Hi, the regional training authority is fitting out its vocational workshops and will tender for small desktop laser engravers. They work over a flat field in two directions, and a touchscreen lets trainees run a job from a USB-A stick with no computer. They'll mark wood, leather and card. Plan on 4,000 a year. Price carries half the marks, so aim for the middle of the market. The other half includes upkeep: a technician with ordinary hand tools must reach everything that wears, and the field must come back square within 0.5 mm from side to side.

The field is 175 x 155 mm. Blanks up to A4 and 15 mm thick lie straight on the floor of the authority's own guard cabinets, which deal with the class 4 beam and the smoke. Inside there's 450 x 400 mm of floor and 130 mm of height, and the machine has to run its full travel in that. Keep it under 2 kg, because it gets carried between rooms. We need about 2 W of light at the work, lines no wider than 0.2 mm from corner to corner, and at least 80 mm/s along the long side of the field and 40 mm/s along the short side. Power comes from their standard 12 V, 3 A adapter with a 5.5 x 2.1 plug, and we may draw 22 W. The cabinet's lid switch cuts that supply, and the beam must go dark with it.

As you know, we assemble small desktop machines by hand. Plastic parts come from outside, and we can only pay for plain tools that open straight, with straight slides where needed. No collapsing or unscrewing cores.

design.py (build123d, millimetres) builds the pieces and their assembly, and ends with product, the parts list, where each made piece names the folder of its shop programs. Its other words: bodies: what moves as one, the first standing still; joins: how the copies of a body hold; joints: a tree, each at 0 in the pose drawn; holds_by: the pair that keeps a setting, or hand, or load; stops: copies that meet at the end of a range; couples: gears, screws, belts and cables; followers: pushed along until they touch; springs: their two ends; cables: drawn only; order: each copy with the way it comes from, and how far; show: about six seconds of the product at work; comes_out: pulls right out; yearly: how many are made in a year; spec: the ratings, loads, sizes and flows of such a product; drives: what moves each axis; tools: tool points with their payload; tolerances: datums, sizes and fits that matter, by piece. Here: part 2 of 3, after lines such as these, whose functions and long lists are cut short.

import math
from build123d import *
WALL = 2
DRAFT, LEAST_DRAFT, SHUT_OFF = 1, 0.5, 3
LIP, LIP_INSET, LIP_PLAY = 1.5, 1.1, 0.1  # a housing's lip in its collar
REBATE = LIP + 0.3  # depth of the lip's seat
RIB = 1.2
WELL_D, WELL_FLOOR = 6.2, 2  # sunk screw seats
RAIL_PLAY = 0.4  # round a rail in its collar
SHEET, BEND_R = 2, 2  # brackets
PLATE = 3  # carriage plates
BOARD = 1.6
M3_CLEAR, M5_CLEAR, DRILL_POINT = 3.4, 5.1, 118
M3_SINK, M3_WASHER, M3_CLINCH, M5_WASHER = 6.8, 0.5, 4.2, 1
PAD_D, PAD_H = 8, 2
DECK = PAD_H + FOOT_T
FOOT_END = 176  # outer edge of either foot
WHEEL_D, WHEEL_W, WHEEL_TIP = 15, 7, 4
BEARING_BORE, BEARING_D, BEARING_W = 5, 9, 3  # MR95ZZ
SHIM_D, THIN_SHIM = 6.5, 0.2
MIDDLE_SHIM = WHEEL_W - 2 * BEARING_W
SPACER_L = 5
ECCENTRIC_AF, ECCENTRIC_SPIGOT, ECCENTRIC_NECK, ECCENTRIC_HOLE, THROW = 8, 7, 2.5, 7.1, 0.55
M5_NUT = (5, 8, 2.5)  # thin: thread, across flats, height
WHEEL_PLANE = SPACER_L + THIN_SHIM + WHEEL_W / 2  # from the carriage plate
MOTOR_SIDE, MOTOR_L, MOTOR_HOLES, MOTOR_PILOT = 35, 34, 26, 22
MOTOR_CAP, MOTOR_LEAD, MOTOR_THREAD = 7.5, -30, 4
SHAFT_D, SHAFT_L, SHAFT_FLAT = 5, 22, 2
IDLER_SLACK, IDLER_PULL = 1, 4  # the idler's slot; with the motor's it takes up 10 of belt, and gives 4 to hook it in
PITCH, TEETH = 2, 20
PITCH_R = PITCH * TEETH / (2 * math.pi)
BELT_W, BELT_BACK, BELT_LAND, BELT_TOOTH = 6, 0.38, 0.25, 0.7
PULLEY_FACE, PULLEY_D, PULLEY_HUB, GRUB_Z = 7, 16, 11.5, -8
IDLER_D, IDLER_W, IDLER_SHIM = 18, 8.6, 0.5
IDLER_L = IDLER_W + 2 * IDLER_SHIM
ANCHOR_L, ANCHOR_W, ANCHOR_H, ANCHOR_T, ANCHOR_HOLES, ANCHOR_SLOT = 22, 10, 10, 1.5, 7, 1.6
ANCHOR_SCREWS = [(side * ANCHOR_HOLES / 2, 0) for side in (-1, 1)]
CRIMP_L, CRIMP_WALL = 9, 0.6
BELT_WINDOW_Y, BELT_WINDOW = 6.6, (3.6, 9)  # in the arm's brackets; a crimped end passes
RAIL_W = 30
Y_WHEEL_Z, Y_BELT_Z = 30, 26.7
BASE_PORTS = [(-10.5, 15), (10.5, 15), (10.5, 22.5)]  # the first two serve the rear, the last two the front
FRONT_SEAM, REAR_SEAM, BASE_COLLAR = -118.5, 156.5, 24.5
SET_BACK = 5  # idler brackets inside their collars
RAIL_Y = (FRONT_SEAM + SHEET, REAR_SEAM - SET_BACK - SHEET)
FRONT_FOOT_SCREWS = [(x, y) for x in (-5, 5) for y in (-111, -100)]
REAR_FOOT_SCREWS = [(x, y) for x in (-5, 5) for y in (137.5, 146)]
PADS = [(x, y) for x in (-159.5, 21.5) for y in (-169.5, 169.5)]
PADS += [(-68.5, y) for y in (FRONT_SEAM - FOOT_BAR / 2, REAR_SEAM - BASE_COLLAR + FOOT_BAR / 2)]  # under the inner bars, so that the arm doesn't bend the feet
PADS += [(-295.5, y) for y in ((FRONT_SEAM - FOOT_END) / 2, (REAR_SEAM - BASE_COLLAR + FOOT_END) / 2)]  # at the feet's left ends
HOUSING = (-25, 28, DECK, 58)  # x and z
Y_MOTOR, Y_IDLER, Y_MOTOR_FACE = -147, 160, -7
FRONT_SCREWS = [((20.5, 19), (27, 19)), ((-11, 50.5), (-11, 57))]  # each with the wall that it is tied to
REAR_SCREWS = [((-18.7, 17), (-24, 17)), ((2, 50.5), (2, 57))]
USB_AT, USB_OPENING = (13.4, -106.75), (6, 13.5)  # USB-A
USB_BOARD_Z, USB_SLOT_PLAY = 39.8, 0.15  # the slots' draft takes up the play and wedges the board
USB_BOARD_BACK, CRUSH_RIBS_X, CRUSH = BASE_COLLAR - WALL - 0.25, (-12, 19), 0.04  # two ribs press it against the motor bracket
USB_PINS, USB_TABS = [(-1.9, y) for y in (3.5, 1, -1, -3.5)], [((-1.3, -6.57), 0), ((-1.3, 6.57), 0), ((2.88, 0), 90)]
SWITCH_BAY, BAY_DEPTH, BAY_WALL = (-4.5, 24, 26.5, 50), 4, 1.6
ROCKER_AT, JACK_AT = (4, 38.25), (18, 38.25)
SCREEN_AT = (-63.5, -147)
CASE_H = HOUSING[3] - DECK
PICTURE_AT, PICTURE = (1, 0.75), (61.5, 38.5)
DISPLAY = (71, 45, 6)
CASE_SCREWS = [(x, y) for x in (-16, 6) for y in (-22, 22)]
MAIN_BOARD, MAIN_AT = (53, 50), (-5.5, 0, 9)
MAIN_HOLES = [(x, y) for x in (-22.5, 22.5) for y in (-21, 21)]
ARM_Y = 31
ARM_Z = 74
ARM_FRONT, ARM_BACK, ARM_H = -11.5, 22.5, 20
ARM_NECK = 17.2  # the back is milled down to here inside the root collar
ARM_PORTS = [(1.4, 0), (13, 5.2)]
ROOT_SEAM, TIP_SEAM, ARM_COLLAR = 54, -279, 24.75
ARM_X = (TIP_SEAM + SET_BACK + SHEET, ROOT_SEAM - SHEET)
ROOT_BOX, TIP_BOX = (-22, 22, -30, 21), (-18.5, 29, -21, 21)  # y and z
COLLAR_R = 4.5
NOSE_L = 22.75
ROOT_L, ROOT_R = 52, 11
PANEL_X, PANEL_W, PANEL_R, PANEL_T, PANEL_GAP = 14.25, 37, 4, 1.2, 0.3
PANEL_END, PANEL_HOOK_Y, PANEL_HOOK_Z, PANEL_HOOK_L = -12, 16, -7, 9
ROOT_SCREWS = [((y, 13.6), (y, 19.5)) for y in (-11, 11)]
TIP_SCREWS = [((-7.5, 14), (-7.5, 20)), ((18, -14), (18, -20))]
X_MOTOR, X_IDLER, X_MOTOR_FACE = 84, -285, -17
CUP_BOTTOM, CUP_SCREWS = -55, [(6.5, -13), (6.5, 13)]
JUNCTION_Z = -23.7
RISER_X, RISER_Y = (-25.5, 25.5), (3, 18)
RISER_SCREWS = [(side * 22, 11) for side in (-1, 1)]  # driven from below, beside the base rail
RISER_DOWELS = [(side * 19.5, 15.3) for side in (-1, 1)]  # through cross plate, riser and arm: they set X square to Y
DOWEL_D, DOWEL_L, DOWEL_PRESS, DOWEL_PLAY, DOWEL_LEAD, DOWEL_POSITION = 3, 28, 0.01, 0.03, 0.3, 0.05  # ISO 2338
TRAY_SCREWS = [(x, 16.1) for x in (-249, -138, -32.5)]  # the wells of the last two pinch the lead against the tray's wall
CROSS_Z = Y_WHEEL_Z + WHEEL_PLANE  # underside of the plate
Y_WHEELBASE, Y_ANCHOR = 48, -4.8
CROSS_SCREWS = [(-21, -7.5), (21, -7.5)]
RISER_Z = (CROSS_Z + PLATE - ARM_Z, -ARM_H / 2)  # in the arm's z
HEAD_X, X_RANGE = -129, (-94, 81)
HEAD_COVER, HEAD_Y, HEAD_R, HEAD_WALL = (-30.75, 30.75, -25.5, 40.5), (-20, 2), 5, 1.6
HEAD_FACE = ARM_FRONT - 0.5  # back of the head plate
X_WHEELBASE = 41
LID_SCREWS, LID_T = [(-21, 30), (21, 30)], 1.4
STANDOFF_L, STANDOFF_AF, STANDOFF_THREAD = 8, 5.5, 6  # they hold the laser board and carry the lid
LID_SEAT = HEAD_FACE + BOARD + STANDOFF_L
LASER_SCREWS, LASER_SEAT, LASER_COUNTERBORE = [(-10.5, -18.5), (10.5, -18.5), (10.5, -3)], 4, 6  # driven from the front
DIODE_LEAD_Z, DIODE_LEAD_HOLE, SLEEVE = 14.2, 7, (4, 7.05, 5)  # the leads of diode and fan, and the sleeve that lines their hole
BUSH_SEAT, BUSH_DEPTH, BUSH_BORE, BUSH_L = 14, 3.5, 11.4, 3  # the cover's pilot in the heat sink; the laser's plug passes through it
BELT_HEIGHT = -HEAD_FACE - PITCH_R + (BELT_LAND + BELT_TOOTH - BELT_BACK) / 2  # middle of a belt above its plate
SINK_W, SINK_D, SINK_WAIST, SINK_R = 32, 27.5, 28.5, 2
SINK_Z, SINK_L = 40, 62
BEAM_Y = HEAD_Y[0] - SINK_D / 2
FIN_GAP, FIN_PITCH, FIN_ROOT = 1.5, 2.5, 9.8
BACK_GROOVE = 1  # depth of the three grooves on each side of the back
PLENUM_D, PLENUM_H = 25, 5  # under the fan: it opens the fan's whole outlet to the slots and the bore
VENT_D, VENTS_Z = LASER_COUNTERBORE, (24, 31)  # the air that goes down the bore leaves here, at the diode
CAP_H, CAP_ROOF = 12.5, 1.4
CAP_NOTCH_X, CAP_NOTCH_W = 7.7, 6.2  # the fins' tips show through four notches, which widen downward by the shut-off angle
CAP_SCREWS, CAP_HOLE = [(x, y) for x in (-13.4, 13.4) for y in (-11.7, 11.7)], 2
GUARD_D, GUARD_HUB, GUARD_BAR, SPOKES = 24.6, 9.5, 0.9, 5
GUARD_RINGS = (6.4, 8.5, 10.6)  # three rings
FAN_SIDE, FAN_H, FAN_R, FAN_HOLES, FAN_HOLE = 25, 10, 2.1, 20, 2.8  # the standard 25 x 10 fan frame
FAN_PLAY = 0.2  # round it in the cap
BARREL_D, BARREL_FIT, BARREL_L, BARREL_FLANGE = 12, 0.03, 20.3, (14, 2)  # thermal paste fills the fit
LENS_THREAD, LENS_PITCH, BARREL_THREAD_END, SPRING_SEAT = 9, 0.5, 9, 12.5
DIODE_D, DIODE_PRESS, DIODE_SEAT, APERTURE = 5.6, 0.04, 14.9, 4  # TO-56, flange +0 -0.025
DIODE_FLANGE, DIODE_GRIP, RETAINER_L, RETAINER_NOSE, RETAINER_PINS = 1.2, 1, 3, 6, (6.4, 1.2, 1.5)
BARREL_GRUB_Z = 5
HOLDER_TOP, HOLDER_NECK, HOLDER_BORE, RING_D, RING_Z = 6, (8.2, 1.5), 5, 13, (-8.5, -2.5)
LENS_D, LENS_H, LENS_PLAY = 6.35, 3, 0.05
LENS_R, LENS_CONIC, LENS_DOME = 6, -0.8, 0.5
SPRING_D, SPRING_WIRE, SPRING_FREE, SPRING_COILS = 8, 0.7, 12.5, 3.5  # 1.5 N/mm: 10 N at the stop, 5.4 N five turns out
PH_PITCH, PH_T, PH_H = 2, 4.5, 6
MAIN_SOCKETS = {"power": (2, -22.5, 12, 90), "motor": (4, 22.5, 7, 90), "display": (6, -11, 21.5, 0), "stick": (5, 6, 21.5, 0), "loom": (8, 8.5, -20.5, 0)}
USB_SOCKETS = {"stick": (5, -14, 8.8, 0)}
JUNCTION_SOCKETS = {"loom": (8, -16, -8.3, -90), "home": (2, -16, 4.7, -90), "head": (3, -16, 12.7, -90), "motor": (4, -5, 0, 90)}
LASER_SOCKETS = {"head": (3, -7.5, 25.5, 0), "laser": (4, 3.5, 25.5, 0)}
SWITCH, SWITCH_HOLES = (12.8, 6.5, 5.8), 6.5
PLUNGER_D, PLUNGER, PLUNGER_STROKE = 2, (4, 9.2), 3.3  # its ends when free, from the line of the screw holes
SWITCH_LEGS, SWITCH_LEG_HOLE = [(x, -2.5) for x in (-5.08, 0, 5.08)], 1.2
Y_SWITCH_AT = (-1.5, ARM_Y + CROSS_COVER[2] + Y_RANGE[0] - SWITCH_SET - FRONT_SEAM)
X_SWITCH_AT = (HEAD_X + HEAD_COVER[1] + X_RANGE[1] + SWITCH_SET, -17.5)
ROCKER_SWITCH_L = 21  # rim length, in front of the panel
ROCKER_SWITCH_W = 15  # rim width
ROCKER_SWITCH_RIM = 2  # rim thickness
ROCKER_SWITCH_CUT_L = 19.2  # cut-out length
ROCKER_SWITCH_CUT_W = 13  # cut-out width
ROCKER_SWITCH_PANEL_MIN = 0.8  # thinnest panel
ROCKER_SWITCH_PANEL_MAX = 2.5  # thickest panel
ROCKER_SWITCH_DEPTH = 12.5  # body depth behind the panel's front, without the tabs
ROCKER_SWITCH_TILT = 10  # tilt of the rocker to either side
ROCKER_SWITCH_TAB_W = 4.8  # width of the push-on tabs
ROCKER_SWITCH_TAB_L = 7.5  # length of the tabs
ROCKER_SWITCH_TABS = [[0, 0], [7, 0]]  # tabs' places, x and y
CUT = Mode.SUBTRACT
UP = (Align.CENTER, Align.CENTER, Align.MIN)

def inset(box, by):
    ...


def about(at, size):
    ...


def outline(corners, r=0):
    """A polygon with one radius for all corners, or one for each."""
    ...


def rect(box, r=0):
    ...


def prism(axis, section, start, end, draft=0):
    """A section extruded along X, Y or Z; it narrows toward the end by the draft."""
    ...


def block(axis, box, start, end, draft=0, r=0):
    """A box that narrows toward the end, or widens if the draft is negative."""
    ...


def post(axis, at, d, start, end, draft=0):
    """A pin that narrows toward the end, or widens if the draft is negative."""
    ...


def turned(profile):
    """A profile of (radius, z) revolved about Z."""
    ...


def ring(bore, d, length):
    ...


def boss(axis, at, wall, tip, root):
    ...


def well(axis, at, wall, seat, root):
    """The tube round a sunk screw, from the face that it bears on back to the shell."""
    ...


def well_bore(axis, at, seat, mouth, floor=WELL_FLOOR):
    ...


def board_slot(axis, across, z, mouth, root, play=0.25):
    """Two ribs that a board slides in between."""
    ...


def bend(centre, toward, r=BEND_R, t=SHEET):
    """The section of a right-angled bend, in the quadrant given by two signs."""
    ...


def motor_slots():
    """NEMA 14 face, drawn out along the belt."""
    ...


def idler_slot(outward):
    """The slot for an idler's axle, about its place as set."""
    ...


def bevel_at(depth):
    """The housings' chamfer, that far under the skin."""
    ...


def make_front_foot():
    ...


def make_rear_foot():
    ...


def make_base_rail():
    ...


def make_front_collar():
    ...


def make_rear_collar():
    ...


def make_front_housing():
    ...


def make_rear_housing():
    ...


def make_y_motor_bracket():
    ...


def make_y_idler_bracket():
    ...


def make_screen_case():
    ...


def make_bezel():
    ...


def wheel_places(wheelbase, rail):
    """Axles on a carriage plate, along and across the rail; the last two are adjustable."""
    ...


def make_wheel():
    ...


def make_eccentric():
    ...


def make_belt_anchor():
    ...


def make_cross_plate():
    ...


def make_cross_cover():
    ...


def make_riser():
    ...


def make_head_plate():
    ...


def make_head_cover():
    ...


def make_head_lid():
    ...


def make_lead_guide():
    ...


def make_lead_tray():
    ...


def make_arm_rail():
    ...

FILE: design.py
def arm_section(box, depth):
    """Section of the arm's housings, that far under the skin."""
    with BuildSketch() as section:
        add(rect(inset(box, depth)))
        chamfer(section.vertices(), bevel_at(depth))
    return section.sketch


def collar_skin(box, way, depth=0):
    with BuildPart() as skin:
        add(block("X", inset(box, depth), 0, way * (ARM_COLLAR - depth), DRAFT))
        fillet(skin.edges().filter_by(Axis.Z).group_by(Axis.X)[-1 if way > 0 else 0], COLLAR_R - depth)
        rims = [e for k in (0, -1) for e in skin.faces().sort_by(Axis.Z)[k].edges() if abs(e.center().X) > 1]
        chamfer(rims, bevel_at(depth))
    return skin.part


def arm_collar(box, way, screws, boss_tip):
    end, floor = way * ARM_COLLAR, way * (ARM_COLLAR - WALL)
    with BuildPart() as collar:
        add(collar_skin(box, way))
        add(collar_skin(box, way, WALL), mode=CUT)
        add(prism("X", arm_section(box, LIP_INSET - LIP_PLAY), 0, way * REBATE), mode=CUT)
        for at, wall in screws:
            add(boss("X", at, wall, way * boss_tip, floor))
    return collar.part


def rail_opening(back):
    return inset((ARM_FRONT, back, -ARM_H / 2, ARM_H / 2), -RAIL_PLAY)


def make_tip_collar():
    with BuildPart() as collar:
        add(arm_collar(TIP_BOX, 1, TIP_SCREWS, SET_BACK + SHEET))
        add(block("X", rail_opening(ARM_BACK), ARM_COLLAR - WALL, ARM_COLLAR, r=0.8), mode=CUT)
    return collar.part


def make_root_collar():
    floor = WALL - ARM_COLLAR
    with BuildPart() as collar:
        add(arm_collar(ROOT_BOX, -1, ROOT_SCREWS, SHEET))
        add(block("X", rail_opening(ARM_NECK), -ARM_COLLAR, floor + 0.1, r=0.8), mode=CUT)
        for side in (-1, 1):
            ribs = board_slot("X", sorted((side * (ROOT_BOX[1] - 4), side * (ROOT_BOX[1] - 1))), JUNCTION_Z, -SHEET - 1, floor)
            add([rib & collar_skin(ROOT_BOX, -1, 1) for rib in ribs])
        add(block("X", (-17.6, 17.2, JUNCTION_Z + BOARD - 0.3, JUNCTION_Z + BOARD + PH_T + 0.5), floor + 1, -ARM_COLLAR, r=0.3), mode=CUT)
    return collar.part


def nose_skin(depth=0):
    y0, y1, z0, z1 = inset(TIP_BOX, depth)
    with BuildPart() as skin:
        with BuildSketch():
            with BuildLine():
                ThreePointArc((0, y0), (depth - NOSE_L, (y0 + y1) / 2), (0, y1))
                Line((0, y1), (0, y0))
            make_face()
        extrude(amount=z1, both=True)
        add(block("X", (y0 - 5, y1 + 5, z0, z1), 0, -NOSE_L - 1, DRAFT), mode=Mode.INTERSECT)
        chamfer([e for e in skin.edges() if e.center().X < -1], bevel_at(depth))
    return skin.part


def make_tip_cap():
    skin = nose_skin()
    with BuildPart() as cap:
        add(skin)
        add(nose_skin(WALL), mode=CUT)
        add(prism("X", arm_section(TIP_BOX, LIP_INSET) - arm_section(TIP_BOX, WALL), 0, LIP))
        for at, wall in TIP_SCREWS:
            add(well("X", at, wall, 0, -NOSE_L) & nose_skin(1))
            add(post("X", at, WELL_D + 2 * RIB - 0.4, 0, SET_BACK, LEAST_DRAFT))
            add(well_bore("X", at, SET_BACK, -NOSE_L), mode=CUT)
    return cap.part


def root_side(depth, bottom):
    """Side view of the root housing, that far under the skin."""
    end, top = ROOT_L - depth, ROOT_BOX[3] - depth
    lean = end * math.tan(math.radians(LEAST_DRAFT))
    return outline([(0, bottom), (end, bottom + lean), (end, top - lean), (0, top)], (0, 0, ROOT_R - depth, 0))


def root_skin(depth=0, under_panel=0, bottom=ROOT_BOX[2]):
    with BuildPart() as skin:
        add(prism("Y", root_side(depth + under_panel, bottom), -30, 30))
        add(block("X", (*inset(ROOT_BOX, depth)[:2], -50, 50), 0, ROOT_L + 1, LEAST_DRAFT), mode=Mode.INTERSECT)
        flanks = [e for k in (0, -1) for e in skin.faces().sort_by(Axis.Y)[k].edges() if e.center().X > 1 and e.center().Z > bottom + 1]
        chamfer(flanks, max(bevel_at(depth) - under_panel, 0.5))
    return skin.part


def panel_blank(gap=0):
    """The grey panel that wraps over the root housing, or with a gap its recess."""
    half = PANEL_W / 2 + gap
    with BuildPart() as blank:
        add(prism("Y", root_side(-gap, -40) - root_side(PANEL_T, -50), -30, 30))
        plan = outline([(PANEL_X - gap, 0.2 - half), (ROOT_L + 1, -half - 0.2), (ROOT_L + 1, half + 0.2), (PANEL_X - gap, half - 0.2)], (PANEL_R, 0, 0, PANEL_R))
        add(prism("Z", plan, PANEL_END - 2 * gap, 30), mode=Mode.INTERSECT)
    return blank.part


def make_root_housing():
    end = ROOT_L - PANEL_T
    open_box = (*ROOT_BOX[:2], -40, ROOT_BOX[3])
    with BuildPart() as housing:
        add(root_skin())
        add(root_skin(WALL, PANEL_T, -40), mode=CUT)
        add(prism("X", arm_section(open_box, WALL), 0, PANEL_X - WALL, LEAST_DRAFT), mode=CUT)
        with BuildSketch(Plane.YZ):
            add(arm_section(open_box, LIP_INSET) - arm_section(open_box, WALL))
            add(rect((-30, 30, -40, ROOT_BOX[2] + 4)), mode=CUT)
        extrude(amount=-LIP)
        for at, wall in ROOT_SCREWS:
            add(well("X", at, wall, 0, ROOT_L) & root_skin(1))
            add(well_bore("X", at, 0, ROOT_L), mode=CUT)
        add(panel_blank(PANEL_GAP), mode=CUT)
        for side in (-1, 1):  # windows and catches for the panel's hooks
            add(block("X", about((side * (PANEL_HOOK_Y + 0.85), PANEL_HOOK_Z), (1.5, 5)), end - WALL, end - PANEL_HOOK_L + 0.05, LEAST_DRAFT))
            add(block("X", about((side * (PANEL_HOOK_Y - 1.1), PANEL_HOOK_Z), (2.4, 5)), end - WALL, end), mode=CUT)
    return housing.part


def make_root_panel():
    end, y = ROOT_L - PANEL_T, PANEL_HOOK_Y
    catch = end - PANEL_HOOK_L
    hook = outline([(end, y - 1.15), (end, y), (catch, y), (catch - 0.3, y + 0.65), (catch - 1.1, y + 0.65), (catch - 2.8, y - 0.1), (catch - 2.8, y - 1)])  # the steep ramp lets go when the panel is prised
    with BuildPart() as panel:
        add(prism("Z", hook, -20, 20) & block("X", about((y, PANEL_HOOK_Z), (8, 4.6)), end, catch - 3, SHUT_OFF + DRAFT))
        mirror(about=Plane.XZ)
        add(panel_blank())
    return panel.part


def cup_skin(depth=0):
    with BuildPart() as skin:
        with BuildSketch(mode=Mode.PRIVATE) as plan:
            add(rect(inset((0, ROOT_L, *ROOT_BOX[:2]), depth)))
            chamfer(plan.vertices().group_by(Axis.X)[-1], bevel_at(depth))
        add(prism("Z", plan.sketch, ROOT_BOX[2], CUP_BOTTOM + depth, DRAFT))
        chamfer(skin.edges().group_by(Axis.Z)[0], bevel_at(depth))
    return skin.part


def make_motor_cup():
    with BuildPart() as cup:
        add(cup_skin())
        add(cup_skin(WALL), mode=CUT)
        for at in CUP_SCREWS:
            add(well("Z", at, (1.4, at[1]), ROOT_BOX[2], CUP_BOTTOM) & cup_skin(1.1))
            add(post("Z", at, WELL_D + 2 * RIB - 0.2, ROOT_BOX[2], X_MOTOR_FACE, LEAST_DRAFT))
            add(well_bore("Z", at, X_MOTOR_FACE, CUP_BOTTOM), mode=CUT)
        with BuildSketch(Plane.XY.offset(CUP_BOTTOM)):
            with Locations((X_MOTOR - ROOT_SEAM, 0)), GridLocations(5, 0, 6, 1):
                SlotOverall(26, 2, rotation=90)
        extrude(amount=WALL, mode=CUT)
    return cup.part


def belt_windows():
    return [rect(about((side * BELT_WINDOW_Y, 0), BELT_WINDOW), 1) for side in (-1, 1)]


def make_x_motor_bracket():
    knee, motor, half = X_MOTOR_FACE + SHEET + BEND_R, X_MOTOR - ROOT_SEAM, 18.5
    with BuildPart() as bracket:
        with BuildSketch(Plane.YZ):
            add(rect((-half, half, knee, 18), (0, 0, 2, 2)))
            add(belt_windows(), mode=CUT)
            with Locations(*ARM_PORTS, *[at for at, _ in ROOT_SCREWS]):
                Circle(M3_CLEAR / 2, mode=CUT)
        extrude(amount=-SHEET)
        add(prism("Y", bend((BEND_R, knee), (-1, -1)), -half, half))
        with BuildSketch(Plane.XY.offset(X_MOTOR_FACE)):
            add(rect((BEND_R, motor + 18, -half, half), (0, 3, 3, 0)))
            with Locations((motor, 0)):
                add(motor_slots(), mode=CUT)
            with Locations(*CUP_SCREWS):
                Circle(M3_CLINCH / 2, mode=CUT)
        extrude(amount=SHEET)
    return bracket.part


def make_x_idler_bracket():
    shelf = -IDLER_L / 2 - SPACER_L
    knee, axle, half = shelf + BEND_R, X_IDLER - TIP_SEAM - SET_BACK, 8
    with BuildPart() as bracket:
        with BuildSketch(Plane.YZ):
            corners = [(-half, knee), (half, knee), (half, knee + 1.5), (12, knee + 1.5), (12, -18), (24, -18), (24, 18), (-13, 18), (-13, knee + 1.5), (-half, knee + 1.5)]
            add(outline(corners, (0, 0, 1, 1, 2, 2, 2, 2, 2, 1)))
            add(belt_windows(), mode=CUT)
            with Locations(*ARM_PORTS, *[at for at, _ in TIP_SCREWS]):
                Circle(M3_CLEAR / 2, mode=CUT)
        extrude(amount=SHEET)
        add(prism("Y", bend((-BEND_R, knee), (1, -1)), -half, half))
        with BuildSketch(Plane.XY.offset(shelf)):
            add(rect((axle - IDLER_PULL - 5.5, -BEND_R, -half, half), (6, 0, 0, 6)))
            with Locations((axle, 0)):
                add(idler_slot(-1), mode=CUT)
        extrude(amount=-SHEET)
    return bracket.part


# ================================================================ laser
def laser_outline():
    x, y = SINK_W / 2, SINK_D / 2
    with BuildSketch() as shape:
        with BuildLine():
            Line((-x, -y), (x, -y))
            ThreePointArc((x, -y), (SINK_WAIST / 2, 0), (x, y))
            Line((x, y), (-x, y))
            ThreePointArc((-x, y), (-SINK_WAIST / 2, 0), (-x, -y))
        make_face()
        fillet(shape.vertices(), SINK_R)
    return shape.sketch


def heat_sink_section(bore=BARREL_D):
    with BuildSketch() as section:
        add(laser_outline())
        Circle(bore / 2, mode=CUT)
        with GridLocations(2 * FIN_ROOT + 10, FIN_PITCH, 2, 7):
            SlotOverall(10, FIN_GAP, mode=CUT)
        for k in range(-4, 5):  # the front fins are short before the barrel and long beside it
            with Locations((k * FIN_PITCH, -5 - (11.5 if abs(k) < 2 else 6.5 if abs(k) < 4 else FIN_ROOT))):
                SlotOverall(10, FIN_GAP, rotation=90, mode=CUT)
        with Locations(*[(side * k * FIN_PITCH, SINK_D / 2) for side in (-1, 1) for k in (2, 3, 4)]):
            SlotOverall(2 * BACK_GROOVE, FIN_GAP, rotation=90, mode=CUT)
    return section.sketch


def make_heat_sink():
    lift, seat = ARM_Z - SINK_Z, SINK_D / 2 - BUSH_DEPTH
    with BuildPart() as sink:
        extrude(heat_sink_section(), amount=SINK_L)
        with Locations(*[Plane((x, -SINK_D / 2, z + lift), (0, 0, 1), (0, -1, 0)) for x, z in LASER_SCREWS]):
            CounterBoreHole(M3_CLEAR / 2, LASER_COUNTERBORE / 2, SINK_D - LASER_SEAT)
        add(post("Y", (0, BARREL_GRUB_Z), 3, SINK_D / 2, 0), mode=CUT)
        add(post("Y", (0, DIODE_LEAD_Z + lift), BUSH_SEAT, SINK_D / 2, seat), mode=CUT)
        with Locations(facing((0, seat, DIODE_LEAD_Z + lift), Y)):
            CounterSinkHole(DIODE_LEAD_HOLE / 2, BUSH_SEAT / 2, seat, DRILL_POINT)
        add(post("Z", (0, 0), PLENUM_D, SINK_L, SINK_L - PLENUM_H), mode=CUT)
        for z in VENTS_Z:
            add(post("Y", (0, z), VENT_D, -SINK_D / 2, 0), mode=CUT)
        for at in CAP_SCREWS:
            add(post("Z", at, 1.6, SINK_L, SINK_L - 5), mode=CUT)
    return sink.part


def cap_notches():
    """In the cap's front and back: through the wall beside the fan, and as far as the fan's side in the roof."""
    flare = CAP_H * math.tan(math.radians(SHUT_OFF))
    return [block("Z", inset((x - CAP_NOTCH_W / 2, x + CAP_NOTCH_W / 2, *sorted((side * y, side * (SINK_D / 2 + 1.5)))), -flare), 0, top, SHUT_OFF)
            for y, top in ((FAN_SIDE / 2 - 1.5, FAN_H), (FAN_SIDE / 2 + 0.1, CAP_H)) for x in (-CAP_NOTCH_X, CAP_NOTCH_X) for side in (-1, 1)]


def fan_pocket(depth=0):
    """The room for a 25 x 10 fan, that far into its walls; the screws run in open channels that clear the fan's corners."""
    side = FAN_SIDE + 2 * (FAN_PLAY + depth)
    with BuildSketch() as plan:
        Rectangle(side, side)
        for x, y in CAP_SCREWS[2:]:
            SlotCenterPoint((0, y), (x, y), CAP_HOLE + 2 * depth)
    return prism("Z", plan.sketch, 0, FAN_H, LEAST_DRAFT)


def make_fan_cap():
    roof = CAP_H - CAP_ROOF
    with BuildPart() as cap:
        add(prism("Z", laser_outline(), 0, CAP_H, LEAST_DRAFT))
        add(fan_pocket(), mode=CUT)
        add(post("Z", (0, 0), GUARD_D, FAN_H, CAP_H), mode=CUT)
        with BuildSketch(Plane.XY.offset(roof)):
            for r in reversed(GUARD_RINGS):
                Circle(r + GUARD_BAR / 2)
                Circle(r - GUARD_BAR / 2, mode=CUT)
            Circle(GUARD_HUB / 2)
            with PolarLocations(GUARD_D / 4 + 0.5, SPOKES, 90):
                Rectangle(GUARD_D / 2, GUARD_BAR)
        extrude(amount=CAP_ROOF)
        for at in CAP_SCREWS:
            add(post("Z", at, CAP_HOLE, CAP_H, FAN_H, LEAST_DRAFT), mode=CUT)
        add(cap_notches(), mode=CUT)
    return cap.part


def make_diode_barrel():
    r, flange, mouth = (BARREL_D - BARREL_FIT) / 2, BARREL_FLANGE[0] / 2, -BARREL_FLANGE[1]
    thread, core, seat = LENS_THREAD / 2, (LENS_THREAD - LENS_PITCH) / 2, (DIODE_D - DIODE_PRESS) / 2
    tapped, floor = BARREL_L - RETAINER_L - 0.5, DIODE_SEAT + DIODE_GRIP
    return turned([(thread, mouth), (flange, mouth), (flange, 0), (r, 0), (r, BARREL_L - 0.5), (r - 0.5, BARREL_L),
                   (thread, BARREL_L), (thread, tapped), (core, tapped), (core, floor), (seat + 0.3, floor), (seat, floor - 0.3), (seat, DIODE_SEAT),
                   (APERTURE / 2, DIODE_SEAT), (APERTURE / 2, SPRING_SEAT), (core, SPRING_SEAT), (core, BARREL_THREAD_END), (thread, BARREL_THREAD_END)])


def make_diode_retainer():
    top = BARREL_L - DIODE_SEAT - DIODE_FLANGE
    r, nose, bore, shoulder = LENS_THREAD / 2, RETAINER_NOSE / 2, APERTURE / 2, top - RETAINER_L
    with BuildPart() as retainer:
        add(turned([(bore, 0), (nose, 0), (nose, shoulder), (r - 0.3, shoulder), (r, shoulder + 0.3), (r, top), (bore, top)]))
        with Locations((0, 0, top)), GridLocations(RETAINER_PINS[0], 0, 2, 1):
            Hole(RETAINER_PINS[1] / 2, RETAINER_PINS[2])  # for a pin spanner
    return retainer.part


def make_lens_holder():
    r, thread, neck, seat, bore = RING_D / 2, LENS_THREAD / 2, HOLDER_NECK[0] / 2, (LENS_D + LENS_PLAY) / 2, HOLDER_BORE / 2
    low, high = RING_Z
    return turned([(bore, low), (r - 0.5, low), (r, low + 0.5), (r, high - 0.5), (r - 0.5, high), (neck, high), (neck, high + HOLDER_NECK[1]), (thread, high + HOLDER_NECK[1]),
                   (thread, HOLDER_TOP - 0.4), (thread - 0.4, HOLDER_TOP), (seat, HOLDER_TOP), (seat, HOLDER_TOP - LENS_H), (bore, HOLDER_TOP - LENS_H)])


def make_focus_spring():
    return ring(SPRING_D - 2 * SPRING_WIRE, SPRING_D, SPRING_SEAT - HOLDER_TOP)


# ================================================================ boards
def socket_place(socket):
    return Location((socket[1], socket[2], BOARD), (0, 0, socket[3]))


def board(shape, sockets, holes=(), legs=()):
    with BuildPart() as pcb:
        with BuildSketch():
            add(shape)
            for poles, x, y, turn in sockets.values():
                with Locations(Location((x, y), turn)), GridLocations(PH_PITCH, 0, poles, 1):
                    Circle(0.375, mode=CUT)
            for places, d in ((holes, 3.2), (legs, SWITCH_LEG_HOLE)):
                for at in places:
                    with Locations(at):
                        Circle(d / 2, mode=CUT)
        extrude(amount=BOARD)
    return pcb.part


def make_main_board():
    return board(rect(about((0, 0), MAIN_BOARD), 2), MAIN_SOCKETS, MAIN_HOLES)


def make_usb_board():
    with BuildSketch() as shape:
        add(rect((HOUSING[0] + 2.6, HOUSING[1] - 2.6, SHEET, USB_BOARD_BACK), 2.5))
        with Locations((USB_AT[0], USB_AT[1] - FRONT_SEAM)):
            with Locations(*USB_PINS):
                Circle(0.45, mode=CUT)
            with Locations(*[Location(*tab) for tab in USB_TABS]):
                SlotOverall(2.3, 1.3, mode=CUT)
    return board(shape.sketch, USB_SOCKETS, legs=[(Y_SWITCH_AT[0] + x, Y_SWITCH_AT[1] + y) for x, y in SWITCH_LEGS])


def make_junction_board():
    return board(rect((WALL - ARM_COLLAR + 0.15, 2.05, -19.4, 19.4), 2.5), JUNCTION_SOCKETS)


def make_laser_board():
    return board(outline([(-14.5, 19), (14.5, 19), (14.5, 24), (25.5, 24), (25.5, 38), (-25.5, 38), (-25.5, 24), (-14.5, 24)], 1), LASER_SOCKETS, LID_SCREWS)


# ================================================================ bought parts
def make_screw(kind, d, length, head_d, head_h):
    """Socket cap, button, pan, tapping or countersunk screw."""
    r, point = d / 2, 0.8 * d if kind == "tapping" else 0.12 * d
    shank = [(0, -length), (0.3 if kind == "tapping" else r - point, -length), (r, point - length)]
    top = 0 if kind == "sunk" else head_h
    with BuildPart() as screw:
        if kind == "sunk":
            add(turned(shank + [(r, -head_h), (head_d / 2, 0), (0, 0)]))
        else:
            add(turned(shank + [(r, 0), (head_d / 2, 0), (head_d / 2, top), (0, top)]))
            fillet(screw.edges().filter_by(GeomType.CIRCLE).sort_by(Axis.Z)[-1], head_h * {"cap": 0.1, "button": 0.8}.get(kind, 0.45))
        with BuildSketch(Plane.XY.offset(top)):
            if kind in ("pan", "tapping"):
                Rectangle(d, d / 4)
                Rectangle(d / 4, d)
            else:
                RegularPolygon(d * (0.4 if head_h >= d else 0.32), 6, major_radius=False)
        extrude(amount=-0.6 * head_h, mode=CUT)
    return screw.part


def make_grub_screw(length):
    with BuildPart() as screw:
        add(turned([(0, -length), (1.15, -length), (1.5, 0.35 - length), (1.5, 0), (0, 0)]))
        with BuildSketch():
            RegularPolygon(0.75, 6, major_radius=False)
        extrude(amount=-1.5, mode=CUT)
    return screw.part


def make_nut(d, flats, height):
    with BuildPart() as nut:
        with BuildSketch():
            RegularPolygon(flats / 2, 6, major_radius=False)
            Circle(d / 2, mode=CUT)
        extrude(amount=height)
    return nut.part


def make_square_nut(d, flats, height):
    """DIN 562: its flat face spans an eccentric's hole. It is held square to the plate while the screw is tightened."""
    with BuildPart() as nut:
        Box(flats, flats, height, align=UP)
        Hole(d / 2)
    return nut.part


def make_clinch_nut():
    return turned([(1.5, -0.9), (M3_CLINCH / 2, -0.9), (M3_CLINCH / 2, 0), (3.15, 0), (3.15, 1.5), (1.5, 1.5)])

def make_pad():
    return turned([(0, -PAD_H), (PAD_D / 2 - 0.65, -PAD_H), (PAD_D / 2, 0), (0, 0)])


def motor_body(top, bottom):
    with BuildPart() as body:
        add(block("Z", about((0, 0), (MOTOR_SIDE, MOTOR_SIDE)), bottom, top))
        chamfer(body.edges().filter_by(Axis.Z), 4)
    return body.part


def make_motor_caps():
    with BuildPart() as caps:
        add(motor_body(0, -MOTOR_CAP))
        Cylinder(MOTOR_PILOT / 2, 2, align=UP)
        add(post("Z", (0, 0), SHAFT_D + 0.1, 2, -6), mode=CUT)
        with GridLocations(MOTOR_HOLES, MOTOR_HOLES, 2, 2):
            Hole(1.5, MOTOR_THREAD)
        add(motor_body(MOTOR_CAP - MOTOR_L, -MOTOR_L))
    return caps.part


def make_motor_stator():
    return motor_body(-MOTOR_CAP, MOTOR_CAP - MOTOR_L)


def make_motor_shaft():
    with BuildPart() as shaft:
        add(post("Z", (0, 0), SHAFT_D, -5.9, SHAFT_L))
        chamfer(shaft.edges().group_by(Axis.Z)[-1], 0.3)
        add(block("Z", (-3, 3, SHAFT_FLAT, 3), SHAFT_L - 15, SHAFT_L), mode=CUT)
    return shaft.part


def toothed_rim():
    """GT2, 20 teeth."""
    r = PITCH_R - BELT_LAND - 0.01
    with BuildPart() as rim:
        with BuildSketch():
            Circle(r)
            with PolarLocations(r, TEETH):
                Polygon((-0.78, -0.42), (0.2, -0.72), (0.2, 0.72), (-0.78, 0.42), align=None, mode=CUT)
        extrude(amount=PULLEY_FACE / 2, both=True)
    return rim.part


def make_pulley():
    with BuildPart() as pulley:
        add(toothed_rim())
        add(post("Z", (0, 0), PULLEY_D, PULLEY_FACE / 2, PULLEY_FACE / 2 + 1))
        add(post("Z", (0, 0), PULLEY_D, -PULLEY_FACE / 2, -PULLEY_HUB))
        Hole(SHAFT_D / 2)
        for axis in "XY":
            add(post(axis, (0, GRUB_Z), 3, 0, PULLEY_D), mode=CUT)
    return pulley.part


def make_idler():
    with BuildPart() as idler:
        add(toothed_rim())
        for side in (-1, 1):
            add(post("Z", (0, 0), IDLER_D, side * PULLEY_FACE / 2, side * IDLER_W / 2))
        Hole(3.55)
    return idler.part


def make_belt(centres):
    lap = centres + PITCH * TEETH / 2

    def spot(s, r):
        back, s = divmod(s % (2 * lap), lap)
        turn = max(s - centres, 0) / PITCH_R
        x, y = min(s, centres) + r * math.sin(turn), r * math.cos(turn)
        return (centres - x, -y) if back else (x, y)

    land, tip = PITCH_R - BELT_LAND, PITCH_R - BELT_LAND - BELT_TOOTH
    teeth = [spot(k * PITCH + s, r) for k in range(round(2 * lap / PITCH)) for s, r in ((-0.6, land), (-0.35, tip), (0.35, tip), (0.6, land))]
    with BuildSketch() as back:
        with Locations((centres / 2, 0)):
            SlotCenterToCenter(centres, 2 * (PITCH_R + BELT_BACK))
    with BuildPart() as belt:
        extrude(Face(back.wire(), [Wire.make_polygon(teeth)]).moved(Pos(Z=-BELT_W / 2)), amount=BELT_W, dir=(0, 0, 1), clean=False)
    return belt.part


def make_belt_crimp():
    thick = BELT_BACK + BELT_LAND + BELT_TOOTH
    with BuildPart() as crimp:
        Box(CRIMP_L, BELT_W + 2 * CRIMP_WALL, thick + 2 * CRIMP_WALL)
        fillet(crimp.edges().filter_by(Axis.X), CRIMP_WALL)
        Box(CRIMP_L, BELT_W, thick, mode=CUT)
    return crimp.part


def make_fan_frame():
    with BuildPart() as frame:
        with BuildSketch():
            RectangleRounded(FAN_SIDE, FAN_SIDE, FAN_R)
            Circle(11.8, mode=CUT)
            with GridLocations(FAN_HOLES, FAN_HOLES, 2, 2):
                Circle(FAN_HOLE / 2, mode=CUT)
        extrude(amount=FAN_H)
        with BuildSketch():
            Circle(6)
            with PolarLocations(8.5, 3, 90):
                Rectangle(7, 1.6)
        extrude(amount=1.5)
        Cylinder(1, 7, align=UP)
    return frame.part


def make_fan_rotor():
    with BuildPart() as rotor:
        with Locations((0, 0, 5.6)):
            Cylinder(6, 7.6)
            with PolarLocations(8.2, 5), Locations(Rot(X=50)):
                Box(5.8, 7, 0.6)
        Cylinder(1.05, 7.1, align=UP, mode=CUT)
    return rotor.part


def make_laser_diode():
    with BuildPart() as diode:
        add(turned([(0, -2.3), (1.8, -2.3), (1.8, 0), (DIODE_D / 2, 0), (DIODE_D / 2, 1.2), (0, 1.2)]))
        with GridLocations(2, 0, 2, 1):
            Cylinder(0.25, 7, align=UP)
    return diode.part


def make_lens():
    """Plano-convex asphere on its rim: the flat faces the diode, the dome the work."""
    long = LENS_R / (1 + LENS_CONIC)
    with BuildPart() as lens:
        with BuildSketch(Plane.XZ):
            with Locations((0, long - LENS_DOME)):
                Ellipse(math.sqrt(LENS_R * long), long)
            add(rect((0, LENS_D / 2, -LENS_H, 0)), mode=Mode.INTERSECT)
            add(rect((0, LENS_D / 2, 0, LENS_H - LENS_DOME)))
        revolve(axis=Axis.Z)
    return lens.part


def make_display():
    with BuildPart() as display:
        add(block("Z", about((0, 0), DISPLAY), -DISPLAY[2], 0, r=1))
        add(block("Z", inset(about((0, 0), PICTURE), 0.3), 0, WALL - 0.5, r=0.5))
    return display.part


def make_usb_socket():
    with BuildPart() as socket:
        Box(5.7, 13.1, 13.7, align=UP)
        add(block("Z", about((0, 0), (5.1, 12.5)), 4.5, 13.7), mode=CUT)
        add(block("Z", about((-1.3, 0), (1.85, 11.1)), 4.5, 13.4))
        with BuildSketch(Plane.XY.offset(1)):
            with Locations(*USB_PINS):
                Rectangle(0.3, 0.6)
            with Locations(*[Location(*tab) for tab in USB_TABS]):
                Rectangle(1.5, 0.4)
        extrude(amount=-3.8)
    return socket.part


def ph_width(poles):
    return PH_PITCH * poles + 1.9


def ph_mouth(side_entry):
    """The back of a socket's shroud; the plug comes in along its -z."""
    return Location((0, -0.2, PH_T / 2), (90, 0, 0)) if side_entry else Pos(0, -0.55, 0)


def make_plug(poles):
    with BuildPart() as plug:
        add(block("Z", about((0, 0), (ph_width(poles) - 0.96, PH_T - 0.96)), 1, PH_H))
        add(block("Z", about((0, 0), (ph_width(poles), PH_T - 0.2)), PH_H, PH_H + 2))
        add(block("Z", (-0.5, 0.5, 0, PH_T / 2 - 0.1), 2, PH_H))  # key
    return plug.part


def make_socket(poles, side_entry=False):
    with BuildPart() as shroud:
        Box(ph_width(poles), PH_T, PH_H, align=UP)
        add(block("Z", about((0, 0), (ph_width(poles) - 1, PH_T - 1)), 1, PH_H), mode=CUT)
        add(block("Z", (-0.6, 0.6, 0, PH_T), 1.8, PH_H), mode=CUT)
    with BuildPart() as socket:
        add(shroud.part.moved(ph_mouth(side_entry)))
        with Locations((0, 0, -3.2)), GridLocations(PH_PITCH, 0, poles, 1):
            Box(0.5, 0.5, 5.7 if side_entry else 3.7, align=UP)
    return socket.part


def make_home_switch():
    with BuildPart() as switch:
        add(block("Z", (-SWITCH[0] / 2, SWITCH[0] / 2, -1.5, SWITCH[1] - 1.5), 0, SWITCH[2], r=0.4))
        with GridLocations(SWITCH_HOLES, 0, 2, 1):
            Hole(1)
        add(post("Y", (0, SWITCH[2] / 2), PLUNGER_D + 0.1, PLUNGER[0] - PLUNGER_STROKE, PLUNGER[1]), mode=CUT)
        for x, y in SWITCH_LEGS:
            add(block("Y", about((x, SWITCH[2] / 2), (0.9, 0.5)), 0, y - 0.25))
            add(block("Z", about((x, y), (0.9, 0.5)), -3, SWITCH[2] / 2))
    return switch.part


def make_switch_plunger():
    with BuildPart() as plunger:
        add(post("Y", (0, SWITCH[2] / 2), PLUNGER_D, *PLUNGER))
        fillet(plunger.edges().sort_by(Axis.Y)[-1], 0.6)
    return plunger.part


def make_rocker_switch_housing():
    with BuildPart() as housing:
        with Locations((0, 0, ROCKER_SWITCH_RIM / 2)):
            Box(ROCKER_SWITCH_L, ROCKER_SWITCH_W, ROCKER_SWITCH_RIM)
        fillet(housing.edges().filter_by(Axis.Z), 1)
        chamfer(housing.faces().sort_by(Axis.Z)[-1].edges(), 0.5)
        with Locations((0, 0, -ROCKER_SWITCH_DEPTH / 2)):
            Box(ROCKER_SWITCH_CUT_L - 0.3, ROCKER_SWITCH_CUT_W - 0.3, ROCKER_SWITCH_DEPTH)
        with BuildSketch(Plane.XZ):  # snap wedges at both ends; their slopes take every panel thickness
            end = ROCKER_SWITCH_CUT_L / 2 - 0.2
            Polygon((end, -ROCKER_SWITCH_PANEL_MIN), (end + 0.75, -ROCKER_SWITCH_PANEL_MAX - 0.4), (end, -ROCKER_SWITCH_DEPTH * 0.65), align=None)
            mirror(about=Plane.YZ)
        extrude(amount=ROCKER_SWITCH_CUT_W * 0.22, both=True)
        with Locations((0, 0, -2.5 - ROCKER_SWITCH_L / 10)):  # well for the rocker
            Box(ROCKER_SWITCH_CUT_L - 2.3, ROCKER_SWITCH_CUT_W - 1.7, ROCKER_SWITCH_L, align=(Align.CENTER, Align.CENTER, Align.MIN), mode=Mode.SUBTRACT)
        with Locations(Location((0, 0, ROCKER_SWITCH_RIM / 2), (90, 0, 0))):
            Cylinder(0.65, ROCKER_SWITCH_CUT_W - 0.8, mode=Mode.SUBTRACT)  # the rocker's pivots snap in here
        with Locations(*[(x, y, -ROCKER_SWITCH_DEPTH - ROCKER_SWITCH_TAB_L / 2) for x, y in ROCKER_SWITCH_TABS]):
            Box(0.8, ROCKER_SWITCH_TAB_W, ROCKER_SWITCH_TAB_L)
        with Locations(*[Location((x, y, -ROCKER_SWITCH_DEPTH - ROCKER_SWITCH_TAB_L * 0.6), (0, 90, 0)) for x, y in ROCKER_SWITCH_TABS]):
            Cylinder(ROCKER_SWITCH_TAB_W / 7, 2, mode=Mode.SUBTRACT)
    return housing.part


def make_rocker_switch_rocker():
    r, slope = ROCKER_SWITCH_CUT_L / 2 - 1.3, math.tan(math.radians(ROCKER_SWITCH_TILT))
    top = ROCKER_SWITCH_RIM / 2 + 0.3  # height of the V's bottom above the pivot
    with BuildPart() as level:
        with BuildSketch(Plane.XZ):
            Circle(r)
            Polygon((0, top), (r, top + r * slope), (r, -2), (-r, -2), (-r, top + r * slope), align=None, mode=Mode.INTERSECT)
        extrude(amount=ROCKER_SWITCH_CUT_W / 2 - 1, both=True)
        with Locations(Location((0, 0, 0), (90, 0, 0))):
            Cylinder(0.6, ROCKER_SWITCH_CUT_W - 0.9)
        with BuildSketch(Plane(Location((0.55 * r, 0, top + 0.55 * r * slope), (0, -ROCKER_SWITCH_TILT, 0)))):
            Rectangle(r * 0.4, 0.6)  # I: on
        extrude(amount=-0.2, mode=Mode.SUBTRACT)
        with BuildSketch(Plane(Location((-0.55 * r, 0, top + 0.55 * r * slope), (0, ROCKER_SWITCH_TILT, 0)))):
            Circle(r * 0.2)  # O: off
            Circle(r * 0.2 - 0.5, mode=Mode.SUBTRACT)
        extrude(amount=-0.2, mode=Mode.SUBTRACT)
    with BuildPart() as rocker:
        with Locations(Location((0, 0, ROCKER_SWITCH_RIM / 2), (0, -ROCKER_SWITCH_TILT, 0))):
            add(level.part)
    return rocker.part


def make_power_jack():
    return turned([(0, -13), (3.25, -13), (3.25, -8), (4, -8), (4, 0), (5, 0), (5, 2), (2.8, 2), (2.8, -8), (1, -8), (1, 1), (0, 1)])


def make_dowel():
    r = DOWEL_D / 2
    return turned([(0, 0), (r - DOWEL_LEAD, 0), (r, DOWEL_LEAD), (r, DOWEL_L - DOWEL_LEAD), (r - DOWEL_LEAD, DOWEL_L), (0, DOWEL_L)])


def make_standoff():
    with BuildPart() as standoff:
        with BuildSketch():
            RegularPolygon(STANDOFF_AF / 2, 6, major_radius=False)
        extrude(amount=STANDOFF_L)
        add(post("Z", (0, 0), 3, 0, -STANDOFF_THREAD))
        chamfer(standoff.edges().group_by(Axis.Z)[0], 0.3)
        with Locations((0, 0, STANDOFF_L)):
            Hole(1.5, STANDOFF_THREAD)
    return standoff.part


# ================================================================ places
def facing(at, way):
    """A place whose z points that way."""
    return Plane(at, z_dir=way).location


X, Y, Z = Vector(1, 0, 0), Vector(0, 1, 0), Vector(0, 0, 1)
FRONT, REAR, SCREEN = Pos(Y=FRONT_SEAM), Pos(Y=REAR_SEAM), Pos(*SCREEN_AT, DECK)
ARM, CROSS = Pos(0, ARM_Y, ARM_Z), Pos(0, ARM_Y, CROSS_Z)
ROOT, TIP, HEAD = ARM * Pos(X=ROOT_SEAM), ARM * Pos(X=TIP_SEAM), ARM * Pos(X=HEAD_X)
LASER = Pos(HEAD_X, ARM_Y + BEAM_Y, SINK_Z)
CARRIAGES = [CROSS * Plane((0, 0, 0), Y, -Z).location, HEAD * Plane((0, HEAD_FACE, 0), X, Y).location]  # x along the rail, z toward it
AXLES = [face * Pos(*at) for face, size in zip(CARRIAGES, ((Y_WHEELBASE, RAIL_W), (X_WHEELBASE, ARM_H))) for at in wheel_places(*size)]
FIXED_AXLES, SET_AXLES = (0, 1, 4, 5), (2, 3, 6, 7)
ANCHORS = [CARRIAGES[0] * Pos(X=Y_ANCHOR), CARRIAGES[1]]
BELTS = [Plane((0, Y_MOTOR, Y_BELT_Z), Y, X).location, ARM * Plane((X_MOTOR, 0, 0), -X, Z).location]
CENTRES = [Y_IDLER - Y_MOTOR, X_MOTOR - X_IDLER]
SHAFTS = [BELTS[0] * Pos(Z=Y_MOTOR_FACE), BELTS[1] * Pos(Z=X_MOTOR_FACE)]
MOTORS = [SHAFTS[0], SHAFTS[1] * Rot(Z=-90)]
PULLEYS = [BELTS[0] * Rot(Y=180), BELTS[1]]
IDLERS = [BELTS[0] * Pos(X=CENTRES[0]) * Rot(Y=180), BELTS[1] * Pos(X=CENTRES[1])]
MOTOR_SCREWS = [(x * MOTOR_HOLES / 2, y * MOTOR_HOLES / 2) for x in (-1, 1) for y in (-1, 1)]
BOARDS = {
    "Main": (SCREEN * Pos(*MAIN_AT), MAIN_SOCKETS),
    "USB": (FRONT * Pos(Z=USB_BOARD_Z), USB_SOCKETS),
    "Junction": (ROOT * Pos(Z=JUNCTION_Z), JUNCTION_SOCKETS),
    "Laser": (HEAD * Plane((0, HEAD_FACE, 0), -X, Y).location, LASER_SOCKETS),
}
SWITCHES = [BOARDS["USB"][0] * Pos(*Y_SWITCH_AT, BOARD), ARM * Plane((X_SWITCH_AT[0], RISER_Y[0] - SWITCH[2], X_SWITCH_AT[1]), -Z, Y).location]
ROCKER, JACK = (Plane((x, BAY_DEPTH - FOOT_END, z), along, -Y).location for (x, z), along in ((ROCKER_AT, Z), (JACK_AT, X)))


def connectors():
    """Each socket with its plug: their copies' names and their places."""
    found = {}
    for name, (place, sockets) in BOARDS.items():
        for use, socket in sockets.items():
            kinds = {"socket": f"{'Upright' if name == 'Main' else 'Side'} socket {socket[0]}P", "plug": f"Plug {socket[0]}P"}
            copies = {key: f"{kind}-{1 + sum(c[key].startswith(kind) for c in found.values())}" for key, kind in kinds.items()}
            found[name, use] = {**copies, "socket at": place * socket_place(socket), "plug at": place * socket_place(socket) * ph_mouth(name != "Main")}
    return found


CONNECTORS = connectors()


def connector_places(kind):
    return [c[key + " at"] for c in CONNECTORS.values() for key in ("socket", "plug") if c[key].startswith(kind)]


def each(piece, places):
    return [place * piece for place in places]


if __name__ == "__main__":
    bearing_places = [axle * Pos(Z=WHEEL_PLANE + z) for axle in AXLES for z in (-WHEEL_W / 2, MIDDLE_SHIM / 2)]
    motor_washers = [motor * Pos(*at, SHEET) for motor in MOTORS for at in MOTOR_SCREWS]
    short_screws = [
        *[washer * Pos(Z=M3_WASHER) for washer in motor_washers],
        *[SCREEN * Pos(*at, WALL) for at in CASE_SCREWS],
        *[CROSS * Pos(*at, PLATE + WELL_FLOOR) for at in CROSS_SCREWS],
        *[ROOT * facing((*at, X_MOTOR_FACE - WELL_FLOOR), -Z) for at in CUP_SCREWS],
        *[HEAD * facing((x, LID_SEAT + LID_T, z), Y) for x, z in LID_SCREWS],
        *[ARM * facing((*at, -ARM_H / 2 - LID_T), -Z) for at in TRAY_SCREWS],
    ]
    rail_screws = [
        *[facing((x, RAIL_Y[0] - SHEET, z), -Y) for x, z in BASE_PORTS[1:]],
        *[facing((x, RAIL_Y[1] + SHEET, z), Y) for x, z in BASE_PORTS[:2]],
        *[ARM * facing((ARM_X[1] + SHEET, *at), X) for at in ARM_PORTS],
        *[ARM * facing((ARM_X[0] - SHEET, *at), -X) for at in ARM_PORTS],
    ]
    housing_screws = [
        *[FRONT * facing((x, -WELL_FLOOR, z), -Y) for (x, z), _ in FRONT_SCREWS],
        *[REAR * facing((x, WELL_FLOOR - SET_BACK, z), Y) for (x, z), _ in REAR_SCREWS],
        *[ROOT * facing((WELL_FLOOR, *at), X) for at, _ in ROOT_SCREWS],
        *[TIP * facing((SET_BACK - WELL_FLOOR, *at), -X) for at, _ in TIP_SCREWS],
    ]
    nut_seat = Pos(Z=-PLATE - M5_NUT[2])
    nuts = [*[AXLES[k] * nut_seat for k in FIXED_AXLES], *[idler * Pos(Z=-IDLER_L / 2 - spacer - SHEET - M5_NUT[2]) for idler, spacer in zip(IDLERS, (M5_WASHER, SPACER_L))]]
    grubs = [pulley * place for pulley in PULLEYS for place in (facing((0, SHAFT_FLAT + 5, GRUB_Z), Y), facing((SHAFT_D / 2 + 5, 0, GRUB_Z), X))]
    assembly = Compound(children=[
        Pos() * make_base_rail(),  # Base rail-1
        Pos(Z=PAD_H) * make_front_foot(),  # Front foot-1
        Pos(Z=PAD_H) * make_rear_foot(),  # Rear foot-1
        *each(make_pad(), [Pos(*at, PAD_H) for at in PADS]),  # Pad
        FRONT * make_front_collar(),  # Front collar-1
        FRONT * make_front_housing(),  # Front housing-1
        FRONT * make_y_motor_bracket(),  # Y motor bracket-1
        REAR * make_rear_collar(),  # Rear collar-1
        REAR * make_rear_housing(),  # Rear housing-1
        REAR * Pos(Y=-SET_BACK) * make_y_idler_bracket(),  # Y idler bracket-1
        SCREEN * make_screen_case(),  # Screen case-1
        SCREEN * Pos(Z=CASE_H) * make_bezel(),  # Bezel-1
        SCREEN * Pos(*PICTURE_AT, CASE_H - WALL) * make_display(),  # Display-1
        CROSS * make_cross_plate(),  # Cross plate-1
        CROSS * make_cross_cover(),  # Cross cover-1
        ARM * make_riser(),  # Riser-1
        *each(make_dowel(), [ARM * Pos(*at, (sum(RISER_Z) - DOWEL_L) / 2) for at in RISER_DOWELS]),  # Dowel
        ARM * make_arm_rail(),  # Arm rail-1
        ARM * make_lead_tray(),  # Lead tray-1
        ROOT * make_root_collar(),  # Root collar-1
        ROOT * make_root_housing(),  # Root housing-1
        ROOT * make_root_panel(),  # Root panel-1
        ROOT * make_motor_cup(),  # Motor cup-1
        ROOT * make_x_motor_bracket(),  # X motor bracket-1
        TIP * make_tip_collar(),  # Tip collar-1
        TIP * make_tip_cap(),  # Tip cap-1
        TIP * Pos(X=SET_BACK) * make_x_idler_bracket(),  # X idler bracket-1
        HEAD * Plane.XZ.offset(-HEAD_FACE).location * make_head_plate(),  # Head plate-1
        HEAD * make_head_cover(),  # Head cover-1
        HEAD * make_head_lid(),  # Head lid-1
        HEAD * make_lead_guide(),  # Lead guide-1
        LASER * make_heat_sink(),  # Heat sink-1
        LASER * facing((0, SINK_D / 2 - BUSH_DEPTH, DIODE_LEAD_Z + ARM_Z - SINK_Z), -Y) * ring(*SLEEVE),  # Lead sleeve-1
        LASER * make_diode_barrel(),  # Diode barrel-1
        LASER * Pos(Z=DIODE_SEAT) * make_laser_diode(),  # Laser diode-1
        LASER * Pos(Z=DIODE_SEAT + DIODE_FLANGE) * make_diode_retainer(),  # Diode retainer-1
        LASER * make_lens_holder(),  # Lens holder-1
        LASER * Pos(Z=HOLDER_TOP - LENS_H) * make_lens(),  # Lens-1
        LASER * Pos(Z=HOLDER_TOP) * make_focus_spring(),  # Focus spring-1
        LASER * Pos(Z=SINK_L) * make_fan_frame(),  # Fan frame-1
        LASER * Pos(Z=SINK_L) * make_fan_rotor(),  # Fan rotor-1
        LASER * Pos(Z=SINK_L) * make_fan_cap(),  # Fan cap-1
        *each(make_wheel(), [axle * Pos(Z=WHEEL_PLANE) for axle in AXLES]),  # Wheel
        *each(ring(BEARING_BORE, 6.9, BEARING_W), bearing_places),  # Bearing inner ring
        *each(ring(7, BEARING_D, BEARING_W), bearing_places),  # Bearing outer ring
        *each(ring(M5_CLEAR, SHIM_D, MIDDLE_SHIM), [axle * Pos(Z=WHEEL_PLANE - MIDDLE_SHIM / 2) for axle in AXLES]),  # Middle shim
        *each(ring(M5_CLEAR, SHIM_D, THIN_SHIM), [axle * Pos(Z=z) for axle in AXLES for z in (SPACER_L, WHEEL_PLANE + WHEEL_W / 2)]),  # Side shim
        *each(ring(5.2, 8, SPACER_L), [*[AXLES[k] for k in FIXED_AXLES], IDLERS[1] * Pos(Z=-IDLER_L / 2 - SPACER_L)]),  # Axle spacer
        *each(make_eccentric(), [AXLES[k] * Pos(X=-THROW) for k in SET_AXLES]),  # Eccentric
        *each(make_screw("cap", 5, 18, 9, 1.5), [axle * Pos(Z=WHEEL_PLANE + WHEEL_W / 2 + THIN_SHIM) for axle in AXLES]),  # Axle screw
        *each(make_nut(*M5_NUT), nuts),  # Axle nut
        *each(make_square_nut(*M5_NUT), [AXLES[k] * nut_seat for k in SET_AXLES]),  # Eccentric nut
        *each(make_motor_caps(), MOTORS),  # Motor caps
        *each(make_motor_stator(), MOTORS),  # Motor stator
        *each(make_motor_shaft(), SHAFTS),  # Motor shaft
        *each(make_pulley(), PULLEYS),  # Pulley
        *each(make_grub_screw(5), grubs),  # Pulley grub screw
        *each(make_idler(), IDLERS),  # Idler
        *each(ring(5, 7, IDLER_W), [idler * Pos(Z=-IDLER_W / 2) for idler in IDLERS]),  # Idler inner ring
        *each(ring(M5_CLEAR, SHIM_D, IDLER_SHIM), [idler * Pos(Z=z) for idler in IDLERS for z in (-IDLER_L / 2, IDLER_W / 2)]),  # Idler shim
        IDLERS[0] * Pos(Z=-IDLER_L / 2 - M5_WASHER) * ring(5.3, 10, M5_WASHER),  # Idler washer-1
        IDLERS[0] * Pos(Z=IDLER_L / 2) * make_screw("button", 5, 16, 9.5, 2.75),  # Y idler screw-1
        IDLERS[1] * Pos(Z=IDLER_L / 2) * make_screw("button", 5, 20, 9.5, 2.75),  # X idler screw-1
        *each(ring(3.2, 7, M3_WASHER), motor_washers),  # Motor washer
        *each(make_clinch_nut(), [ROOT * Pos(*at, X_MOTOR_FACE + SHEET) for at in CUP_SCREWS]),  # Clinch nut
        BELTS[0] * make_belt(CENTRES[0]),  # Y belt-1
        BELTS[1] * make_belt(CENTRES[1]),  # X belt-1
        *each(make_belt_anchor(), ANCHORS),  # Belt anchor
        *each(make_belt_crimp(), [anchor * Pos(side * (ANCHOR_L / 2 - ANCHOR_T - CRIMP_L / 2), 0, BELT_HEIGHT) for anchor in ANCHORS for side in (-1, 1)]),  # Belt crimp
        BOARDS["Main"][0] * make_main_board(),  # Main board-1
        BOARDS["USB"][0] * make_usb_board(),  # USB board-1
        BOARDS["Junction"][0] * make_junction_board(),  # Junction board-1
        BOARDS["Laser"][0] * make_laser_board(),  # Laser board-1
        Pos(*USB_AT, USB_BOARD_Z + BOARD) * make_usb_socket(),  # USB socket-1
        *each(make_socket(2), connector_places("Upright socket 2P")),  # Upright socket 2P
        *each(make_socket(4), connector_places("Upright socket 4P")),  # Upright socket 4P
        *each(make_socket(5), connector_places("Upright socket 5P")),  # Upright socket 5P
        *each(make_socket(6), connector_places("Upright socket 6P")),  # Upright socket 6P
        *each(make_socket(8), connector_places("Upright socket 8P")),  # Upright socket 8P
        *each(make_socket(2, True), connector_places("Side socket 2P")),  # Side socket 2P
        *each(make_socket(3, True), connector_places("Side socket 3P")),  # Side socket 3P
        *each(make_socket(4, True), connector_places("Side socket 4P")),  # Side socket 4P
        *each(make_socket(5, True), connector_places("Side socket 5P")),  # Side socket 5P
        *each(make_socket(8, True), connector_places("Side socket 8P")),  # Side socket 8P
        *each(make_plug(2), connector_places("Plug 2P")),  # Plug 2P
        *each(make_plug(3), connector_places("Plug 3P")),  # Plug 3P
        *each(make_plug(4), connector_places("Plug 4P")),  # Plug 4P
        *each(make_plug(5), connector_places("Plug 5P")),  # Plug 5P
        *each(make_plug(6), connector_places("Plug 6P")),  # Plug 6P
        *each(make_plug(8), connector_places("Plug 8P")),  # Plug 8P
        *each(make_home_switch(), SWITCHES),  # Home switch
        *each(make_switch_plunger(), SWITCHES),  # Home switch plunger
        ROCKER * make_rocker_switch_housing(),  # Power switch-1
        ROCKER * make_rocker_switch_rocker(),  # Power rocker-1
        JACK * make_power_jack(),  # Power jack-1
        JACK * Pos(Z=-3.6) * make_nut(8, 10, 2),  # Jack nut-1
        *each(make_standoff(), [HEAD * facing((x, HEAD_FACE + BOARD, z), Y) for x, z in LID_SCREWS]),  # Standoff
        *each(ring(3.2, 6, 5), [HEAD * facing((x, HEAD_Y[0], z), Y) for x, z in LASER_SCREWS]),  # Laser spacer
        *each(make_screw("cap", 3, 12, 5.5, 3), [HEAD * facing((x, HEAD_Y[0] - LASER_SEAT, z), -Y) for x, z in LASER_SCREWS]),  # Laser screw
        *each(make_screw("button", 3, 6, 5.7, 1.65), [anchor * facing((*at, -PLATE), -Z) for anchor in ANCHORS for at in ANCHOR_SCREWS]),  # Anchor screw
        LASER * facing((0, (BARREL_D - BARREL_FIT) / 2 + 5, BARREL_GRUB_Z), Y) * make_grub_screw(5),  # Barrel grub screw-1
        *each(make_screw("cap", 1.6, 16, 3, 1.6), [LASER * Pos(*at, SINK_L + CAP_H) for at in CAP_SCREWS]),  # Fan screw
        *each(make_screw("button", 3, 6, 5.7, 1.65), short_screws),  # Short screw
        *each(make_screw("cap", 3, 10, 5.5, 3), rail_screws),  # Rail screw
        *each(make_screw("tapping", 2.9, 13, 5.5, 2.4), housing_screws),  # Housing screw
        *each(make_screw("tapping", 2.9, 8, 5.5, 2.4), [BOARDS["Main"][0] * Pos(*at, BOARD) for at in MAIN_HOLES]),  # Board screw
        *each(make_screw("sunk", 3, 10, 6.72, 1.86), [facing((*at, PAD_H + 0.04), -Z) for at in FRONT_FOOT_SCREWS + REAR_FOOT_SCREWS]),  # Foot screw
        *each(make_screw("cap", 3, 30, 5.5, 3), [CROSS * facing((*at, 0), -Z) for at in RISER_SCREWS]),  # Riser screw
        *each(make_screw("cap", 1.6, 8, 3, 1.6), [SWITCHES[1] * facing((side * SWITCH_HOLES / 2, 0, 0), -Z) for side in (-1, 1)]),  # Switch screw
    ])


# ================================================================ product
def names(piece, *numbers):
    return [f"{piece}-{n}" for n in numbers]


def spot(place, x=0, y=0, z=0):
    return (place * Pos(x, y, z)).position
